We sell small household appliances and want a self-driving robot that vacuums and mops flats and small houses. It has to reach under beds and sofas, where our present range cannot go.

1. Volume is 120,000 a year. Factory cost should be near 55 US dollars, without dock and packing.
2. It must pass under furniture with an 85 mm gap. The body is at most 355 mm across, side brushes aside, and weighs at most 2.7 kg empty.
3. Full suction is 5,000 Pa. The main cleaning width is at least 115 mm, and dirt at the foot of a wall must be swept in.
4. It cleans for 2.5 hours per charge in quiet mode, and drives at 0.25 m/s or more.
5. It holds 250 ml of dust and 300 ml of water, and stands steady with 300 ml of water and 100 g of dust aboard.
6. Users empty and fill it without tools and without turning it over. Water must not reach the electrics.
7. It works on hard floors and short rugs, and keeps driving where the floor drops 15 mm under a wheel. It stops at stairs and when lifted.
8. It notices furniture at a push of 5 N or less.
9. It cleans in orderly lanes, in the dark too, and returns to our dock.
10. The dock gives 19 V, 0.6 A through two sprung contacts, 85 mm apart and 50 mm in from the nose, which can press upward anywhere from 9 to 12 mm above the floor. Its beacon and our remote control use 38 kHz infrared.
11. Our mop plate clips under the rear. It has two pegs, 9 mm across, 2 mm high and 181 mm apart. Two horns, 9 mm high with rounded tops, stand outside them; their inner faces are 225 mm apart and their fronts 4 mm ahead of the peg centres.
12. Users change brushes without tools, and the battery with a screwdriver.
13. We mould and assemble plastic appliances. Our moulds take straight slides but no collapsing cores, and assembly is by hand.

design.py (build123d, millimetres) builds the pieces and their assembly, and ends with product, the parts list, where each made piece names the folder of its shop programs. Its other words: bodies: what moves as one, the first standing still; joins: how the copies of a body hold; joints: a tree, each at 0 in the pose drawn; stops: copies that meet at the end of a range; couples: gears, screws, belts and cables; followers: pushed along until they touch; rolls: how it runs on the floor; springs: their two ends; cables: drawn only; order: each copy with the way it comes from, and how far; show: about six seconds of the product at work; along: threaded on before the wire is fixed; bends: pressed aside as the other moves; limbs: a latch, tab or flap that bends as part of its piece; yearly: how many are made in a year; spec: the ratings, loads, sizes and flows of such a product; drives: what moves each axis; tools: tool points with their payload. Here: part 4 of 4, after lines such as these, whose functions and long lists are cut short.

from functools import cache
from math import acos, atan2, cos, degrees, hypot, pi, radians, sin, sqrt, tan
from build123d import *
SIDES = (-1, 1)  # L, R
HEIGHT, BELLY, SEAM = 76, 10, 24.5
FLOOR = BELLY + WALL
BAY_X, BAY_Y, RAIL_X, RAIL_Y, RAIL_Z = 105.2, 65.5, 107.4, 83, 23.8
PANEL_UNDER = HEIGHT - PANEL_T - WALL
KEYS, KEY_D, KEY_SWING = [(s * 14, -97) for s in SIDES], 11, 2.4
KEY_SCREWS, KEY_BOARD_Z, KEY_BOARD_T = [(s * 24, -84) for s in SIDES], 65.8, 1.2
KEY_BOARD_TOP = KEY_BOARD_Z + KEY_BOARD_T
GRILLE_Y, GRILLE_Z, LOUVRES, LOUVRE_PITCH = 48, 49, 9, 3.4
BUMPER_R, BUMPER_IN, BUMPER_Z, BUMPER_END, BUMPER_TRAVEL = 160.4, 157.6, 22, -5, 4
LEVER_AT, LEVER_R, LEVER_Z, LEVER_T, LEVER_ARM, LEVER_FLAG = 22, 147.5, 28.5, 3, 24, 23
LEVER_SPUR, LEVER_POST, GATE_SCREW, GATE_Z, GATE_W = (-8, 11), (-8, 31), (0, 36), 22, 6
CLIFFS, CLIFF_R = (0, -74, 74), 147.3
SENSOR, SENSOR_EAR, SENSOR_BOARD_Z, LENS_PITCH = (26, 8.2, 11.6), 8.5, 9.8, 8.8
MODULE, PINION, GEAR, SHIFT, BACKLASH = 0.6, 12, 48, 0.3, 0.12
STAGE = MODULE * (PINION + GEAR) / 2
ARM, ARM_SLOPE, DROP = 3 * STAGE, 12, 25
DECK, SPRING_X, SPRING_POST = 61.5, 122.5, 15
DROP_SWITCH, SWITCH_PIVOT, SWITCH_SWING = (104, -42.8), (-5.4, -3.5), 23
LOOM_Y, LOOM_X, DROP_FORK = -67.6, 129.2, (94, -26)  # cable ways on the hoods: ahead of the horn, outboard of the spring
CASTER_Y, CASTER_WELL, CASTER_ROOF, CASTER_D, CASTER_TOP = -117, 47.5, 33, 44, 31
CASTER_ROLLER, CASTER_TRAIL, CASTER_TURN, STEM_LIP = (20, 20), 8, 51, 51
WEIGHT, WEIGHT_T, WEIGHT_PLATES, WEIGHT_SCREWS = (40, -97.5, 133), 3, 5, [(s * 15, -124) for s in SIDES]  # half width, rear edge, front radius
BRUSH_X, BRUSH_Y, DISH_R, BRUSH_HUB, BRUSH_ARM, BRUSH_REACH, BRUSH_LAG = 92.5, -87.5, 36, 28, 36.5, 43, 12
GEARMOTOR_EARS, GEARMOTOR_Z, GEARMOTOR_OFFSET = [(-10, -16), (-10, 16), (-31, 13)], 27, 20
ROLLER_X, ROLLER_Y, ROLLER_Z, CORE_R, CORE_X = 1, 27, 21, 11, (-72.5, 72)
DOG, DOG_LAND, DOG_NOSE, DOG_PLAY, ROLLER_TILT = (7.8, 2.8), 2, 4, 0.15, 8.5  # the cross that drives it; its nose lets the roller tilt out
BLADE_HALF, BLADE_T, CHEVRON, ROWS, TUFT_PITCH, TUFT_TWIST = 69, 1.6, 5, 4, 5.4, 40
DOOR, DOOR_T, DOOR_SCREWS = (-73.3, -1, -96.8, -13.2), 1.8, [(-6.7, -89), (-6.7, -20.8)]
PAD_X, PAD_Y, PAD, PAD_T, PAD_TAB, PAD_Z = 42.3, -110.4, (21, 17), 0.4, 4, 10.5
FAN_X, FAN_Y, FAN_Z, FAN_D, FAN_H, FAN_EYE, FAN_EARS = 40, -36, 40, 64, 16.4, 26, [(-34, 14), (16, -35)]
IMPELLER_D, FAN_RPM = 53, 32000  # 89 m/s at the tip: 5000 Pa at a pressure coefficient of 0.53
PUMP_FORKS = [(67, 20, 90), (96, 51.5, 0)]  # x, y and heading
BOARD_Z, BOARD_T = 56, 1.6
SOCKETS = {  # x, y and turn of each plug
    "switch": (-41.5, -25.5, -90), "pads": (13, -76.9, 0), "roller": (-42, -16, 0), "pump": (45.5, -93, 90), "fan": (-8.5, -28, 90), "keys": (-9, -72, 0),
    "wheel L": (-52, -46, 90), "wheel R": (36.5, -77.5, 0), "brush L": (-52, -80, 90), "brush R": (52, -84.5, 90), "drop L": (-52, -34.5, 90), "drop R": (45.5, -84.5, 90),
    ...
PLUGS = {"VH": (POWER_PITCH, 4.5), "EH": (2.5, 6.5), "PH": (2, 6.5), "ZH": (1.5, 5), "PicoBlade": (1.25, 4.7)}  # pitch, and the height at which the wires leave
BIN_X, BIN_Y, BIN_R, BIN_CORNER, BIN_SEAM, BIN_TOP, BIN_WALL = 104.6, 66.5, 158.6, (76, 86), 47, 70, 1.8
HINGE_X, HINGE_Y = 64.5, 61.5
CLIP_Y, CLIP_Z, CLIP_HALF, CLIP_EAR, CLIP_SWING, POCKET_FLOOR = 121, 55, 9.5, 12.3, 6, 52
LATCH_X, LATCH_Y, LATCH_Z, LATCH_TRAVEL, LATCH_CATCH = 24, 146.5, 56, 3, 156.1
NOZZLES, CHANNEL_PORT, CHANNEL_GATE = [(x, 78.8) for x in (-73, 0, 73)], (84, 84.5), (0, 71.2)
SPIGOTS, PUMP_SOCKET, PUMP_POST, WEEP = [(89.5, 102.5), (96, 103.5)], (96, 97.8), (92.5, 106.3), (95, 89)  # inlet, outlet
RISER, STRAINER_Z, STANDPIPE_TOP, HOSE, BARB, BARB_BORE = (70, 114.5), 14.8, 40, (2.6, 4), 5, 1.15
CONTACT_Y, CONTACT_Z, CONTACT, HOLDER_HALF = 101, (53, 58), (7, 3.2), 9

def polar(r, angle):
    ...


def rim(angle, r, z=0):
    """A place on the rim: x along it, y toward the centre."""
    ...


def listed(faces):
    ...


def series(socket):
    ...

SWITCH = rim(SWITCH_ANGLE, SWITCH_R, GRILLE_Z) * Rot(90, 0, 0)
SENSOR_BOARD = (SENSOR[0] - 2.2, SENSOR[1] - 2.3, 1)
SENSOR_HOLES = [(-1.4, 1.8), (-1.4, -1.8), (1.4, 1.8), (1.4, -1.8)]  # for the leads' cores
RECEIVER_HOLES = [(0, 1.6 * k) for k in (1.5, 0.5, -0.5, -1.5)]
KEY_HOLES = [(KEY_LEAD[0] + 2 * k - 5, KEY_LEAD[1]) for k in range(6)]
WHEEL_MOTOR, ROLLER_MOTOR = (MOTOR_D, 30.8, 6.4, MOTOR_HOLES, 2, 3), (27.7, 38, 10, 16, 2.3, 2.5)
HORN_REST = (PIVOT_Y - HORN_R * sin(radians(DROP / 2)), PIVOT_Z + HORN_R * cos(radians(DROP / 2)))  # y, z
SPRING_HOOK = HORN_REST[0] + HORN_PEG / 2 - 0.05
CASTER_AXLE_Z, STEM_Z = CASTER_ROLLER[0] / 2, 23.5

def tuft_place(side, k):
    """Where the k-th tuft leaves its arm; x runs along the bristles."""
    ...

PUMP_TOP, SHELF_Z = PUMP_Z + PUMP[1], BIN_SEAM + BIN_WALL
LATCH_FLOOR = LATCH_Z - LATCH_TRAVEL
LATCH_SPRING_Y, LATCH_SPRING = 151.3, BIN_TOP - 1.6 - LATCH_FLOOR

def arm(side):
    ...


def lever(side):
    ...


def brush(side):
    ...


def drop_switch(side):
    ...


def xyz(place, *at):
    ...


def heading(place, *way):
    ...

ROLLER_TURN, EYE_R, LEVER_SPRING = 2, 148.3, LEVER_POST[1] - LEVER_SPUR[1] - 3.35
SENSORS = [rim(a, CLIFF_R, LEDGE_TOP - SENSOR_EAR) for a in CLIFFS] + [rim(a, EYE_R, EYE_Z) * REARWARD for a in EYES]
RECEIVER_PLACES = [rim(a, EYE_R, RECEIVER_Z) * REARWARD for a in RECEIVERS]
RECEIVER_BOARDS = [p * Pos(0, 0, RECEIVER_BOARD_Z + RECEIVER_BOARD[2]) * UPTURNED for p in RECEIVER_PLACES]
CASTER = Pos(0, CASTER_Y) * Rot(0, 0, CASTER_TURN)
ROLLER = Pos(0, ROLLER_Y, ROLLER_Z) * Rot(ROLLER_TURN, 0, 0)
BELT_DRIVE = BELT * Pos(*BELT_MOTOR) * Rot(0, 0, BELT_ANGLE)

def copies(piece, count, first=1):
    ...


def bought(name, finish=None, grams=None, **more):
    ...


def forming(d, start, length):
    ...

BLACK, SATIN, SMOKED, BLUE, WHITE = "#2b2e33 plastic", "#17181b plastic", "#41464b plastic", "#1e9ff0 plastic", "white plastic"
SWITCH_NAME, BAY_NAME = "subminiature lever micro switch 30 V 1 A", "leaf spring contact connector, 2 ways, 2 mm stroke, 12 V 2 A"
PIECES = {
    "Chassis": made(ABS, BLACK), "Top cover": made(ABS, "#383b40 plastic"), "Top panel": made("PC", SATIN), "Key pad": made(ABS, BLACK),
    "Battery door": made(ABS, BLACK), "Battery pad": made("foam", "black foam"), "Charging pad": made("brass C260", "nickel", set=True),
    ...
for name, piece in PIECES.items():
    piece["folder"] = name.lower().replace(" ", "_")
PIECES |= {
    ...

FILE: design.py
    "Axle bearing inner": bought("BEARING 684"), "Axle bearing outer": bought("BEARING 684"), "Roller bearing inner": bought("BEARING 688"), "Roller bearing outer": bought("BEARING 688"),
    "Gear pin": bought("needle roller DIN 5402-3 NRB 2 x 11.8", "steel", 0.3, material="bearing steel 100Cr6"),
    "Hinge pin": bought("centre-grooved pin ISO 8742 2 x 12", "stainless steel", 0.3, material="stainless steel 304"), "Caster pin": bought("ISO2338 3x28"),
    "Belt": bought("toothed belt S1.5M, 87 teeth, 3 wide", "black rubber", 0.5, material="rubber"), "Motor pulley": bought("toothed pulley S1.5M, 10 teeth, bore 2.3", "brass", 1, material="brass C360"),
    "Side tuft": bought("tuft of nylon bristles 0.25 x 48", "#141414 plastic", 0.3, material="PA6", flexible=True),
    "Bristle row": bought("row of 25 tufts of nylon bristles 0.15 x 13", "#141414 plastic", 1.5, material="PA6", flexible=True),
    "Filter mesh": bought("nylon filter mesh 300 micron", "grey plastic", 0.5, material="PA6"), "Pleated filter": bought("pleated HEPA filter 98 x 40 x 7", "white", 9, material="card"),
    "Pump": bought("miniature diaphragm water pump 5 V 0.5 W with check valve and socket", WHITE, 14), "Strainer": bought("suction strainer for 2.6 mm hose", WHITE, 0.5),
    **{name: bought("silicone hose 2.6 x 4", "clear", 0.5, material="silicone", tube=HOSE[1]) for name in ("Dip hose", "Suction hose", "Delivery hose")},
    "Bay connector": bought(BAY_NAME, "black plastic", 1.3), "Bay contact": bought(BAY_NAME, "nickel", 0.1, material="phosphor bronze", flexible=True),
    "Cover screw": bought("TAPPING 2.9x9.5", "blackened steel"),
    **{f"{name} screw": bought("TAPPING 2.6x8", "blackened steel") for name in ("Hood", "Gearmotor", "Fan", "Door", "Foot")},
    **{f"{name} screw": bought("TAPPING 2.2x6.5", "blackened steel") for name in ("Strip", "Board", "Key board", "Duct", "Belt cover", "Interrupter", "Leaf")},
    "Gear case screw": bought("TAPPING 2.2x9.5", "blackened steel"),
    "Motor screw": bought("ISO7045 M3x5"), "Roller motor screw": bought("ISO7045 M2.5x5"),  # both with a thread-locking patch
    "Lever screw": bought("flange-head thread-forming screw 2.2 x 6.5", "zinc steel", 0.4, material="steel", threads=forming(2.2, 0, 6.5)),
    "Counterweight screw": bought("flange-head thread-forming screw 2.6 x 8", "zinc steel", 0.9, material="steel", threads=forming(2.6, 0, 8)),
    "Plate screw": bought("countersunk thread-forming screw 2.2 x 8", "stainless steel", 0.25, material="stainless steel 304", threads=forming(2.2, 1.1, 8)),
}

UP, DOWN, FORE, AFT, X = [0, 0, 1], [0, 0, -1], [0, -1, 0], [0, 1, 0], [1, 0, 0]


def put(names, way=None, travel=80, **more):
    return {"put": listed(names), **({"from": way, "travel": travel} if way else {}), **more}


def group(name, *steps):
    return {"group": name, "steps": list(steps)}


def hinge(name, on, at, axis, **more):
    return {"name": name, "type": "hinge", "on": on, "moves": name, "at": list(at), "axis": axis, **more}


def slide(name, on, at, axis, span, **more):
    return {"name": name, "type": "slide", "on": on, "moves": name, "at": list(at), "axis": axis, "range": span, **more}


TANK = ["Bin base-1", "Channel cover-1", "Tank top-1", "Tank plate-1", "Fill plug-1", "Latch spring-1", "Dust flap-1", "Pump-1", "Dip hose-1", "Suction hose-1", "Delivery hose-1",
        "Strainer-1", "Contact holder-1", *copies("Tank contact", 2), *copies("Hinge pin", 2), *copies("Plate screw", 6)]
bodies = {
    "frame": [],
    "bumper": ["Bumper-1", "Bumper window-1", "Bumper strip-1", *copies("Strip screw", 6)],
    "caster": ["Caster body-1", "Caster pin-1"], "caster roller": ["Caster roller-1"],
    "roller": ["Roller core-1", "Roller plug-1", "Roller pulley-1", "Roller bearing inner-1", *copies("Roller blade", ROWS), *copies("Bristle row", ROWS)],
    "roller motor": ["Roller armature-1", "Motor pulley-1"], "fan": ["Fan impeller-1"],
    "module": TANK, "latch": ["Latch-1"], "lid": ["Dust lid-1", "Lid gasket-1", "Filter mesh-1", "Filter sponge-1", "Pleated filter-1", "Filter cover-1", "Filter gasket-1"],
}
joints = [
    slide("bumper", "frame", (0, -BUMPER_R, SEAM), AFT, [0, BUMPER_TRAVEL]),  # each peg has its own window, so a blow from one side swings that side back
    hinge("caster", "frame", (0, CASTER_Y, STEM_Z), UP), hinge("caster roller", "caster", xyz(CASTER, 0, CASTER_TRAIL, CASTER_AXLE_Z), heading(CASTER, 1, 0, 0)),
    hinge("roller", "frame", (0, ROLLER_Y, ROLLER_Z), X), hinge("roller motor", "frame", xyz(BELT_DRIVE, 0, 0, 0), X), hinge("fan", "frame", (FAN_X, FAN_Y, FAN_Z), UP),
    slide("module", "frame", (0, BIN_R, BIN_SEAM), AFT, [0, 135], comes_out=True, after={"latch": -LATCH_TRAVEL}, holds_by=["Latch-1", "Top cover-1"]),
    slide("latch", "module", (0, LATCH_SPRING_Y, LATCH_Z), UP, [-LATCH_TRAVEL, 0]),
    hinge("lid", "module", (0, HINGE_Y, BIN_SEAM), X, range=[0, 100], after={"latch": -LATCH_TRAVEL, "module": 135, "lid clip": CLIP_SWING}, holds_by=["Dust lid-1", "Tank plate-1"]),
]
joins = [
    ["Top panel-1", "Top cover-1", "glue"], ["Power switch-1", "Top cover-1", "snap"], ["Battery pad-1", "Chassis-1", "glue"], ["Battery plug-1", "Main board-1", "solder"],
    ["Bumper window-1", "Bumper-1", "glue"], ["Caster stem-1", "Chassis-1", "snap"], ["Caster pin-1", "Caster body-1", "snap"],
    ["Roller plug-1", "Roller core-1", "snap"], ["Guard lip-1", "Roller guard-1", "glue"], ["Roller guard-1", "Chassis-1", "snap"],
    ["Roller bearing outer-1", "Belt case-1", "press"], ["Roller bearing inner-1", "Roller pulley-1", "press"], ["Motor pulley-1", "Roller armature-1", "press"],
    ["Intake lid-1", "Intake funnel-1", "weld"], ["Exhaust lid-1", "Exhaust duct-1", "weld"],  # ultrasonic, as are the tank's seams; each ridge reaches into the face that it melts into
    ["Fan gasket-1", "Fan housing-1", "glue"], ["Outlet gasket-1", "Intake funnel-1", "glue"], ["Inlet gasket-1", "Chassis-1", "glue"],
    ["Channel cover-1", "Bin base-1", "weld"], ["Tank top-1", "Bin base-1", "weld"], ["Contact holder-1", "Tank top-1", "glue"], ["Fill plug-1", "Tank top-1", "press"],
    ["Lid gasket-1", "Dust lid-1", "glue"], ["Dust flap-1", "Bin base-1", "glue"], ["Filter gasket-1", "Filter cover-1", "glue"], ["Filter gasket-1", "Dust lid-1", "press"],
    ["Strainer-1", "Dip hose-1", "press"], ["Dip hose-1", "Tank top-1", "press"], ["Suction hose-1", "Tank top-1", "press"], ["Suction hose-1", "Pump-1", "press"],  # over barbs and plain spigots
    ["Delivery hose-1", "Pump-1", "press"], ["Delivery hose-1", "Bin base-1", "press"],
    *[[c, "Contact holder-1", "glue"] for c in copies("Tank contact", 2)], *[[c, "Bin base-1", "press"] for c in copies("Hinge pin", 2)],
    *[[c, "Chassis-1", "stake"] for c in copies("Charging pad", 2)],  # their tabs are folded over
    *[[c, "Roller core-1", "glue"] for c in copies("Roller blade", ROWS)],
    *[[c, "Roller core-1", "press"] for c in copies("Bristle row", ROWS)],  # each tuft is wedged in its own hole by a wire staple
]
stops = [
    {"joint": "bumper", "at": 0, "between": ["Bumper strip-1", "Chassis-1"]}, {"joint": "bumper", "at": BUMPER_TRAVEL, "between": ["Bumper strip-1", "Chassis-1"]},
    {"joint": "latch", "at": 0, "between": ["Latch-1", "Tank plate-1"]}, {"joint": "latch", "at": -LATCH_TRAVEL, "between": ["Latch-1", "Tank top-1"]},
]
couples = [{"follows": "roller motor", "drive": "roller", "between": ["Motor pulley-1", "Roller pulley-1"], "belt": "Belt-1"}]
drives = [
    {"joint": "roller", "by": ["Roller motor-1", "Roller armature-1"], "rated": 0.045, "peak": 0.1, "speed": 7800},
    {"joint": "fan", "by": ["Fan housing-1", "Fan impeller-1"], "rated": 0.006, "peak": 0.009, "speed": 6 * FAN_RPM},
]
springs = [{"copy": "Latch spring-1", "from": ["module", [0, LATCH_SPRING_Y, LATCH_FLOOR]], "to": ["latch", [0, LATCH_SPRING_Y, LATCH_FLOOR + LATCH_SPRING]]}]
followers, bends = [], [["Leaf spring-1", "Bumper-1"], *[[f"Bay contact-{n}", c] for n in (1, 2) for c in (f"Tank contact-{n}", "Contact holder-1", "Tank top-1")]]

# Order of assembly: the chassis is fitted out from above, closed, turned over and finished from below.
SENSOR_PUSH = 6.5  # a housing is lowered into its slot in the front wall, and pushed out so far until it snaps
order = [put("Chassis-1"), put(copies("Charging pad", 2), DOWN, 20), put("Battery pad-1", DOWN), put("Inlet gasket-1", AFT, 110), put(["Bay connector-1", *copies("Bay contact", 2)], UP)]
for n, s in enumerate(SIDES, 1):
    order += [put(f"Bump lever-{n}", UP), put(f"Lever screw-{n}", UP), put(f"Interrupter-{n}", path=[heading(lever(s), 0, 4, 0), [0, 0, 60]]), put(f"Interrupter screw-{n}", UP), put(f"Lever spring-{n}", UP)]
for n, place in enumerate(SENSORS, 1):
    back, housing, board = heading(place, 0, 0, 1), f"Sensor housing-{n}", f"Sensor board-{n}"
    front, panes = heading(place, 0, 0, -1), copies("Sensor pane", 2, 2 * n - 1) if n <= len(CLIFFS) else []
    joins += [[housing, "Chassis-1", "snap"], [board, housing, "glue"], [f"Infrared emitter-{n}", board, "solder"], [f"Phototransistor-{n}", board, "solder"], *[[c, housing, "glue"] for c in panes]]
    order += [group(f"sensor {n}", put(board), put([f"Infrared emitter-{n}", f"Phototransistor-{n}"], front, 15), put(housing, front, 20), *[put(c, front, 10) for c in panes]),
              put(f"@sensor {n}", back, 60) if panes else put(f"@sensor {n}", path=[heading(place, 0, 0, SENSOR_PUSH), [0, 0, 40]])]

for n, (s, mark) in enumerate(zip(SIDES, "LR"), 1):
    out, inward, pair = [s, 0, 0], [-s, 0, 0], lambda piece: copies(piece, 2, 2 * n - 1)
    case, lid, hood, motor, armature = f"Gear case {mark}-1", f"Gear lid {mark}-1", f"Wheel hood {mark}-1", f"Wheel motor-{n}", f"Wheel armature-{n}"
    swing, wheel, side_brush, bump, trip = f"{mark} arm", f"{mark} wheel", f"{mark} brush", f"{mark} lever", f"{mark} drop switch"
    gearmotor, output, side_hub, side_tufts = f"Side gearmotor {mark}-1", f"Side output {mark}-1", f"Side brush {mark}-1", copies("Side tuft", 3, 3 * n - 2)
    first, second = pair("Cluster gear")
    bodies |= {
        swing: [case, lid, motor, *pair("Gear pin"), *pair("Axle bearing outer"), *pair("Motor screw"), *copies("Gear case screw", 3, 3 * n - 2)],
        wheel: [f"Wheel hub-{n}", f"Tyre-{n}", f"Wheel axle-{n}", f"Axle gear-{n}", *pair("Axle bearing inner")],
        f"{mark} second gear": [second], f"{mark} first gear": [first], f"{mark} motor": [armature, f"Motor pinion-{n}"],
        side_brush: [output, side_hub, *side_tufts], bump: [f"Bump lever-{n}"], trip: [f"Switch lever-{n}"],
    }
    joints += [
        hinge(swing, "frame", xyz(arm(s), 0, 0, 0), [-1, 0, 0], range=[0, DROP], lifted=True),
        *[hinge(name, swing, xyz(arm(s), k * STAGE, 0, 0), X) for k, name in ((3, wheel), (2, f"{mark} second gear"), (1, f"{mark} first gear"), (0, f"{mark} motor"))],
        hinge(side_brush, "frame", (s * BRUSH_X, BRUSH_Y, SEAM), [0, 0, -s]), hinge(bump, "frame", xyz(lever(s), 0, 0, 0), [0, 0, s], range=[0, 10]),
        hinge(trip, "frame", xyz(drop_switch(s), *SWITCH_PIVOT, 0), [0, 0, s], range=[0, SWITCH_SWING]),
    ]
    joins += [
        [f"Tyre-{n}", f"Wheel hub-{n}", "overmould"], [f"Wheel axle-{n}", f"Wheel hub-{n}", "press"], [f"Axle gear-{n}", f"Wheel axle-{n}", "press"], [f"Motor pinion-{n}", armature, "press"],
        *[[c, case, "press"] for c in pair("Axle bearing outer") + pair("Gear pin")],
        [side_hub, output, "snap"], *[[c, side_hub, "overmould"] for c in side_tufts],
    ]
    stops += [{"joint": swing, "at": at, "between": [case, hood]} for at in (0, DROP)]
    couples += [
        {"follows": f"{mark} second gear", "drive": wheel, "ratio": -GEAR / PINION, "between": [second, f"Axle gear-{n}"]},
        {"follows": f"{mark} first gear", "drive": f"{mark} second gear", "ratio": -GEAR / PINION, "between": [first, second]},
        {"follows": f"{mark} motor", "drive": f"{mark} first gear", "ratio": -GEAR / PINION, "between": [f"Motor pinion-{n}", first]},
    ]
    drives += [{"joint": wheel, "by": [motor, armature], "rated": 0.12, "peak": 0.3, "speed": 510}, {"joint": side_brush, "by": [gearmotor, output], "rated": 0.03, "peak": 0.06, "speed": 960}]
    springs += [
        {"copy": f"Wheel spring-{n}", "from": [swing, [s * SPRING_X, SPRING_HOOK, HORN_REST[1]]], "to": ["frame", [s * SPRING_X, SPRING_POST - 2, HORN_REST[1]]]},
        {"copy": f"Lever spring-{n}", "from": [bump, xyz(lever(s), LEVER_SPUR[0], LEVER_SPUR[1] + 2, 0)], "to": ["frame", xyz(lever(s), LEVER_SPUR[0], LEVER_SPUR[1] + 2 + LEVER_SPRING, 0)]},
    ]
    followers += [{"joint": bump, "between": [f"Bump lever-{n}", "Bumper-1"], "toward": -1}]
    followers += [{"joint": trip, "between": [f"Switch lever-{n}", case], "toward": -1}]
    bends += [[side_tufts[0], f"Tyre-{n}"]]
    order += [
        group(f"wheel {mark}", put(f"Wheel hub-{n}"), put(f"Tyre-{n}", out, 30), put(f"Wheel axle-{n}", inward, 45)),  # the tyre is moulded on
        group(f"arm {mark}", put(case), put([pair("Axle bearing outer")[0], pair("Axle bearing inner")[0]], inward, 30), put([pair("Axle bearing outer")[1], pair("Axle bearing inner")[1]], out, 30),
              put([motor, armature], inward, 45), put(pair("Motor screw"), out, 20), put(f"Motor pinion-{n}", out, 20), put(pair("Gear pin"), out, 20), put(first, out, 20), put(second, out, 20),
              put(f"@wheel {mark}", inward, 45), put(f"Axle gear-{n}", out, 20), put(lid, out, 20), put(copies("Gear case screw", 3, 3 * n - 2), out, 20)),
        put(f"@arm {mark}", UP), put(hood, UP), put(copies("Hood screw", 3, 3 * n - 2), UP), put([f"Drop switch-{n}", f"Switch lever-{n}"], UP, 20), put(f"Wheel spring-{n}", UP, 20),
        put([gearmotor, output], UP), put(copies("Gearmotor screw", 3, 3 * n - 2), UP),
        group(f"brush {mark}", put(side_hub), *[put(c, heading(brush(s) * tuft_place(s, k), 1, 0, 0), 20) for k, c in enumerate(side_tufts)]),  # they lie in the hub's mould
    ]

order += [put("Leaf spring-1", UP), put("Leaf screw-1", UP)]
for n, place in enumerate(RECEIVER_PLACES, 1):
    housing, board = f"Receiver housing-{n}", f"Receiver board-{n}"
    joins += [[housing, "Chassis-1", "snap"], [board, housing, "glue"]]
    order += [group(f"receiver {n}", put(housing), put(board, heading(place, 0, 0, 1), 20)), put(f"@receiver {n}", path=[heading(place, 0, 0, SENSOR_PUSH), [0, 0, 40]])]

LEFT = [-1, 0, 0]
order += [
    *[put(c, UP) for c in copies("Counterweight plate", WEIGHT_PLATES)], put(copies("Counterweight screw", 2), UP),
    group("belt drive", put("Belt case-1"), put(["Roller bearing outer-1", "Roller bearing inner-1"], LEFT, 20), put(["Roller motor-1", "Roller armature-1"], X, 30), put(copies("Roller motor screw", 2), LEFT, 20),
          put("Motor pulley-1", LEFT, 20), put("Roller pulley-1", LEFT, 30), put("Belt-1", in_place="threaded"), put("Belt cover-1", LEFT, 20), put(copies("Belt cover screw", 2), LEFT, 20)),
    put("@belt drive", UP), put("Foot screw-1", DOWN, 20),
    put(["Fan housing-1", "Fan impeller-1"], UP), put(copies("Fan screw", 2), UP), put("Fan gasket-1", UP, 30),
    group("exhaust", put("Exhaust duct-1"), put("Exhaust lid-1", UP, 30)), put("@exhaust", UP), put("Duct screw-3", UP, 30),
    group("intake", put("Intake funnel-1"), put("Intake lid-1", UP, 20), put("Outlet gasket-1", AFT, 20)), put("@intake", UP), put(copies("Duct screw", 2), UP, 30),
    group("main board", put("Main board-1"), put("Battery plug-1", DOWN, 20)), put("@main board", UP), put(copies("Board screw", 4), UP, 30),
    group("tank top", put("Tank top-1"), put("Contact holder-1", DOWN, 30), put(copies("Tank contact", 2), X, 20), put("Dip hose-1", DOWN, 20), put("Strainer-1", DOWN, 20)),
    group("filter cover", put("Filter cover-1"), put("Filter gasket-1", DOWN, 20)),
    group("dust lid", put("Dust lid-1"), put("Lid gasket-1", DOWN, 20), put("Filter mesh-1", UP, 30), put("Filter sponge-1", UP, 30), put("Pleated filter-1", UP, 30), put("@filter cover", UP, 30)),
    group("module", put("Bin base-1"), put("Channel cover-1", DOWN, 20), put("Dust flap-1", path=[[0, 5, 0], [0, 0, 50]]), put("@tank top", UP),
          put("Pump-1", UP), put("Delivery hose-1", UP), put("Suction hose-1", UP),  # after the tank is welded and tested
          put("Latch spring-1", UP, 30), put("Latch-1", UP, 30), put("@dust lid", UP, 40), put("Hinge pin-1", LEFT, 50), put("Hinge pin-2", X, 50),
          put("Tank plate-1", UP, 20), put(copies("Plate screw", 6), UP, 20), put("Fill plug-1", UP, 20)),
    put("@module", AFT, 120),
    group("cover", put("Top cover-1"), put("Top panel-1", UP, 20), put("Key pad-1", DOWN), put("Key board-1", DOWN), put(copies("Key board screw", 2), DOWN)),
    put("@cover", UP), put(copies("Cover screw", 8), DOWN), put("Power switch-1", LEFT, 40),
    group("bumper", put("Bumper-1"), put("Bumper window-1", FORE, 140)), put("@bumper", FORE, 180), put("Bumper strip-1", DOWN, 30), put(copies("Strip screw", 6), DOWN, 30),
    put("Battery-1", DOWN), put("Battery door-1", path=[[1.1, 0, 0], [0, 0, -40]], turn={"at": [DOOR[0], 0, BELLY], "axis": AFT, "angle": 25}), put(copies("Door screw", 2), DOWN, 30),
    group("caster", put("Caster body-1"), put("Caster stem-1", DOWN, 50), group("caster roller", put("Caster roller-1"), put("Caster pin-1", heading(CASTER, 1, 0, 0), 40)), put("@caster roller", DOWN, 30)),
    put("@caster", DOWN),
    group("roller", put("Roller core-1"), *[put(c, heading(ROLLER * Rot(360 / ROWS * k, 0, 0), 0, 0, -1), 30) for k, c in enumerate(copies("Roller blade", ROWS))],
          *[put(c, in_place="threaded") for c in copies("Bristle row", ROWS)], put("Roller plug-1", X, 30), put("Roller cap-1", X, 30)),  # a tufting machine sets the tufts one by one
    put("@roller", path=[[8, 0, -0.6], [0, 0, -50]], turn={"at": [CORE_X[0] + DOG_LAND / 2, ROLLER_Y, ROLLER_Z], "axis": AFT, "angle": ROLLER_TILT}),
    group("guard", put("Roller guard-1"), put("Guard lip-1", DOWN, 20)), put("@guard", path=[[0, 4, -2], [0, 0, -40]], turn={"at": [0, 2.4, FLOOR], "axis": X, "angle": -20}),
    put(["@brush L", "@brush R"], DOWN, 40),
]

# Supply rails
#   14.4 V, 3.2 A at full suction and 4 A with the roller stalled: the battery, by the plug under the main board, through a 5 A fuse and the power switch.
#   It feeds both wheel bridges (DRV8870, 0.2 A each, limited to 0.4 A, which is 0.3 N m at the wheel), the fan's own driver (2 A), and the low-side switches of the roller
#   (0.6 A, cut off at 1.4 A) and the side brushes (0.1 A each, cut off at 0.2 A); each switch has its shunt and freewheel diode. The power switch cuts all of these.
#   Quiet mode pulses the roller and the side brushes at 60% and the wheels at 80%, and runs the fan at half speed: 17 W in all.
#   19 V, 0.6 A: the dock, through the charging pads to the charger (CN3704: 0.5 A, then 16.8 V, with the pack's thermistor; it starts by itself, on a flat pack too).
#   5 V, 2 A: a step-down converter, fed by the battery or the dock; the pump's switch, through the bay connector and the tank's contacts, and the buzzer.
#   While that switch is off, the pump's winding lifts a divider, which tells the controller that the module is home; without it the roller and the fan stay off.
#   3.3 V, 0.8 A: a regulator; controller, gyroscope, radio, Hall encoders (in the wheel leads), interrupters, keys.
#   The seven emitters have a pulsed core of their own, so each sensor is read lit and dark and the difference is its echo.
#   Encoders, drop switches, interrupters, sensors, receivers and keys each reach the controller's inputs by the lead of their name.
LOOM_Z = 68.5
CORES = [f"{colour} plastic" for colour in ("red", "black", "light grey", "yellow", "blue", "green")]


def cable(d, finish, points, first=UP, last=None, body="frame", end_body=None):
    runs = [(Vector(*b) - Vector(*a)).normalized() for a, b in zip(points, points[1:])]
    ways = [Vector(*first), *(a + b for a, b in zip(runs, runs[1:])), Vector(*last) if last else runs[-1]]
    owners = [body] * (len(points) - 1) + [end_body or body]
    return {"d": d, "finish": finish, "through": [[o, [round(v, 2) for v in p], [round(v, 3) for v in w.normalized()]] for o, p, w in zip(owners, points, ways)]}


def row(x, y, z, turn, count, pitch=2):
    return [(x + u, y + v, z) for u, v in (polar(pitch * (k - (count - 1) / 2), turn) for k in range(count))]


def bundle(starts, points, ends, d=0.9, **more):
    """A wire from each start to its end; between them the wires run together through the points."""
    count, across = len(ends), Vector(*starts[-1]) - Vector(*starts[0])
    ring = sorted(polar(d / 2 / sin(pi / count), 360 * (k + 0.5) / count) for k in range(count))
    way, sections = [Vector(*p) for p in (starts[count // 2], *points, ends[count // 2])], []
    for before, here, after in zip(way, way[1:], way[2:]):
        along = ((here - before).normalized() + (after - here).normalized()).normalized()
        across -= along * across.dot(along)
        sections.append(Plane(here, x_dir=across, z_dir=along))
    return [cable(d, finish, [start, *(tuple(s.from_local_coords((*at, 0))) for s in sections), end], **more) for finish, start, at, end in zip(CORES, starts, ring, ends)]


def plug_wires(socket, count):
    (x, y, turn), (pitch, height) = SOCKETS[socket], PLUGS[series(socket)]
    return row(x, y, BOARD_Z + BOARD_T + height, turn, count, pitch)


def lead(socket, points, ends, **more):
    """From a plug on the main board."""
    return bundle(plug_wires(socket, len(ends)), points, ends, **more)


def sensor_lead(n, *points):
    return lead(f"sensor {n}", points, [xyz(SENSORS[n - 1], *p, SENSOR_BOARD_Z + SENSOR_BOARD[2]) for p in SENSOR_HOLES])


def receiver_lead(n, *points):
    place = RECEIVER_BOARDS[n - 1]
    return lead(f"receiver {n}", [*points, xyz(place, 0, 0, -8)], [xyz(place, *p, 0) for p in RECEIVER_HOLES])


ROLLER_TAGS = [xyz(BELT_DRIVE, t * (ROLLER_MOTOR[0] / 2 - 3), 0, -ROLLER_MOTOR[1] - 4) for t in SIDES]
PAD_TAGS = [(s * (PAD_X - PAD[0] / 2 - 2), PAD_Y, FLOOR + PAD_T) for s in SIDES]
SWITCH_PLUG = [(x - 16, y, z) for x, y, z in plug_wires("switch", 2)[::-1]]  # it lies on its side
PAD_PLUG = plug_wires("pads", 2)
cables = [
    # The keys' loop lets the cover be lifted to unplug it; the switch's lets its two receptacles be drawn out through the cut-out; the pump's lets it be plugged in over its well.
    *lead("keys", [(-9, -66, 68.4), (-9, -40, 68), (-15, -32, 68), (-21, -40, 68), (-19, -62, 69), (-10, -76, 69.8)], [(*p, KEY_BOARD_TOP) for p in KEY_HOLES]),
    *bundle(SWITCH_PLUG, [(-65, -28, 62), (-69.5, -37, 61), (-70, -54, 61), (-76, -64.5, 64.5), (-88, LOOM_Y, 68), (-104, LOOM_Y, 68.4), (-121, LOOM_Y, 68.2), (-127, -65.2, 67),
                          (-LOOM_X, -59, 66.4), (-LOOM_X, -44, 65.4), (-LOOM_X, 18, 65.4), (-130, 40, 66), (-131.5, 53, 65), (-133.5, 59, 57), (-136, 53, GRILLE_Z + 0.5), (-137.5, 43, GRILLE_Z)],
            [xyz(SWITCH, -2.4, z, -15) for z in (3.5, -3.5)], d=1.6, first=LEFT),
    *bundle(row(*PUMP_SOCKET, PUMP_TOP + 4, 0, 2), [(96.5, 97, 59), (97.5, 92.4, 63.6), (97.5, 87.4, 59), (96.5, 84.5, 44), (98, 88.8, 38.6), (99.4, 93.4, 43.5), (99.5, 94.2, 50.5)],
            [(BIN_X - 3.5, CONTACT_Y - CONTACT[0] / 2 - 0.3, z) for z in CONTACT_Z], body="module"),
    *lead("fan", [(-3.5, -28.5, 69), (1.5, -30, 63), (3, -33, 42), (11, -35, 32)], row(FAN_X - 17, FAN_Y, FAN_Z - 9, 90, 4)),
    *lead("roller", [(-38, -13, 69), (-28, -7, 68), (-21, 0, 62), (-25, 5, 57.5)], ROLLER_TAGS, d=1.2),
    *lead("pump", [(49, -90, 69), (56, -78, 69), (63, -60, 61), (65, -30, 58), (66.5, -6, 60.5), (67, 10, 65), (*PUMP_FORKS[0][:2], 65.6), (69, 34, 65.6), (80, 48.5, 65.6), (*PUMP_FORKS[1][:2], 65.6),
                   (108, 53.5, 65.6), (115, 66, 65), (116, 82, 61), (118, 94, 56.5)], [(RAIL_X + 5, CONTACT_Y, z) for z in CONTACT_Z]),
    *[cable(1.2, finish, [start, (start[0] - 2, -72.5, LOOM_Z), (start[0] - 6, -68.5, 62), (start[0] - 7, -70, 52), *way, tag], last=DOWN) for finish, start, way, tag in
      zip(CORES, PAD_PLUG, ([(3, -86, 44), (-6, -95.4, 40), (-20, -95.4, 34), (-28, -104, 26)], [(12, -82, 42), (24, -94, 31), (29, -104, 24)]), PAD_TAGS)],
    *sensor_lead(1, (6, -125.5, 68.5), (6.5, -131.5, 65), (6.5, -135.2, 55), (6, -136.2, 50), (5.8, -139.6, 48.1), (5.7, -143.5, 47.8), (4.6, -147, 44), (1, -CLIFF_R, 35)),
    *receiver_lead(1, (-5.4, -125.5, 68.5), (-4, -130, 65), (-2, -132.4, 58.5)),
]

for n, (s, mark) in enumerate(zip(SIDES, "LR")):
    motor_x, cliff = s * (BRUSH_X - GEARMOTOR_OFFSET), CLIFFS[n + 1]
    out = lambda socket, dx, dy, z=LOOM_Z: (SOCKETS[socket][0] + s * dx, SOCKETS[socket][1] + dy, z)
    encoder = [xyz(arm(s), 2 * k - 5, 10.75, -s * (WHEEL_MOTOR[1] + 3.5)) for k in range(6)]
    cables += [
        *lead(f"wheel {mark}", [out(f"wheel {mark}", 6, 2, 68), (s * 64, -48 - 12 * n, 67.5), (s * 77, -52, 65)], encoder, last=DOWN, end_body=f"{mark} arm"),
        *sensor_lead(n + 2, out(f"sensor {n + 2}", 5, 0), (s * 76, LOOM_Y - 1, 67), (s * 90, LOOM_Y, 64.8), (s * 106, LOOM_Y, 64.7), (s * 122, LOOM_Y, 64.7), (s * 131, -65.6, 65.4),
                     (s * 136, -60, 60.5), (s * 139.5, -48, 47), xyz(rim(cliff, CLIFF_R, 35), 0, 0, 0)),
        *sensor_lead(2 * n + 4, out(f"sensor {2 * n + 4}", 4, -3), (s * 28, -127, 66), (s * 33, -129, 58)),
        *sensor_lead(2 * n + 5, out(f"sensor {2 * n + 5}", 5, -2), (s * 66, -103, 66), (s * 79, -102.5, 56)),
        *receiver_lead(n + 2, out(f"receiver {n + 2}", 5, 1), (s * 72, -76 - 20 * n, 69), (s * 90, -77 - 9 * n, 63), (s * 101, -81.5, 56.5)),
        *lead(f"bump {mark}", [out(f"bump {mark}", 4, -2.5), (s * 49, -119, 62), (s * 49.5, -118.5, 52), (s * 46, -113, 42)], [xyz(lever(s), x, GATE_SCREW[1] - 7, s * (LEVER_Z - GATE_Z)) for x in (-1.5, 0, 1.5)]),
        *lead(f"brush {mark}", [out(f"brush {mark}", 5, -1.5, 70)], [(x, BRUSH_Y, SEAM + 41) for x in (motor_x - 8, motor_x + 8)], d=1.1),
        *lead(f"drop {mark}", [out(f"drop {mark}", 5, 3), (s * 72, -30 - 12 * n, 67), (s * 83, DROP_FORK[1] - 1, 66), *[(s * (DROP_FORK[0] + x), DROP_FORK[1], 66) for x in (-3, 1.5)], (s * (DROP_FORK[0] + 6), DROP_FORK[1] - 2.5, 66)],
              [xyz(drop_switch(s), x, 6.2, 0) for x in (-5, 0)], last=FORE),
    ]

WORK = {"L brush": 1440, "R brush": 1440, "roller": 2880, "fan": 7200}
product = {
    "name": "Robot vacuum and mop",
    "yearly": 120000,
    "pieces": PIECES, "bodies": bodies, "joins": joins, "joints": joints, "stops": stops, "couples": couples, "followers": followers, "springs": springs, "bends": bends,
    "drives": drives, "cables": cables, "order": order,
    "limbs": [{"name": f"{name} key", "of": "Key pad-1", "box": [[x - 7, y - 7, KEY_BOARD_Z + 2], [x + 7, y + 8.5, HEIGHT + 1]], "at": [x, y + 8.5, PANEL_UNDER - 0.6], "axis": X, "range": [0, KEY_SWING]}
              for name, (x, y) in zip(("home", "start"), KEYS)]
    + [{"name": "lid clip", "of": "Dust lid-1", "box": [[-13, CLIP_Y - 0.5, CLIP_Z + 0.7], [13, CLIP_Y + 4, BIN_TOP]], "at": [0, CLIP_Y + 0.6, CLIP_Z + 0.7], "axis": X, "range": [0, CLIP_SWING]}],
    "rolls": {"along": FORE, "wheels": [["L wheel", "Tyre-1"], ["R wheel", "Tyre-2"]]},
    # 300 ml of water and 100 g of dust. With both aboard the centre of mass lies 6 mm ahead of the axles and 1.3 N rests on the caster; the mop holder, a clip-on accessory, is off.
    "tools": [{"on": "Bin base-1", "at": [0, 120, 35], "payload_kg": 0.4}],
    "show": [
        {"move": {"caster": -CASTER_TURN}, "seconds": 0.3},
        {"move": {"roll": 300, "caster roller": 1720, **WORK}, "seconds": 2, "steady": True},
        {"move": {"bumper": BUMPER_TRAVEL}, "seconds": 0.3},
        {"move": {"bumper": 0, "roll": 180, "caster": 180 - CASTER_TURN, **{k: 1.5 * v for k, v in WORK.items()}}, "seconds": 1},
        {"move": {"L arm": DROP, "R arm": DROP}, "seconds": 0.5},
        {"move": {"L arm": 0, "R arm": 0, "latch": -LATCH_TRAVEL}, "seconds": 0.5},
        {"move": {"module": 135}, "seconds": 0.9},
        {"move": {"lid clip": CLIP_SWING}, "seconds": 0.2},
        {"move": {"lid": 80}, "seconds": 0.7},
    ],
    "spec": {"size": [None, None, HEIGHT], "grams": 2390, "volts": 14.4, "watts": 17, "run_hours": 2.5, "flows": [
        {"of": "water", "bar": 0.1, "in": [*RISER, STRAINER_Z + 1], "out": [*SPIGOTS[0], PUMP_TOP], "bore": 1},
        {"of": "water", "bar": 0.3, "in": [*SPIGOTS[1], PUMP_TOP], "out": [*NOZZLES[1], BELLY + 0.2], "bore": 0.8},
    ]},
}
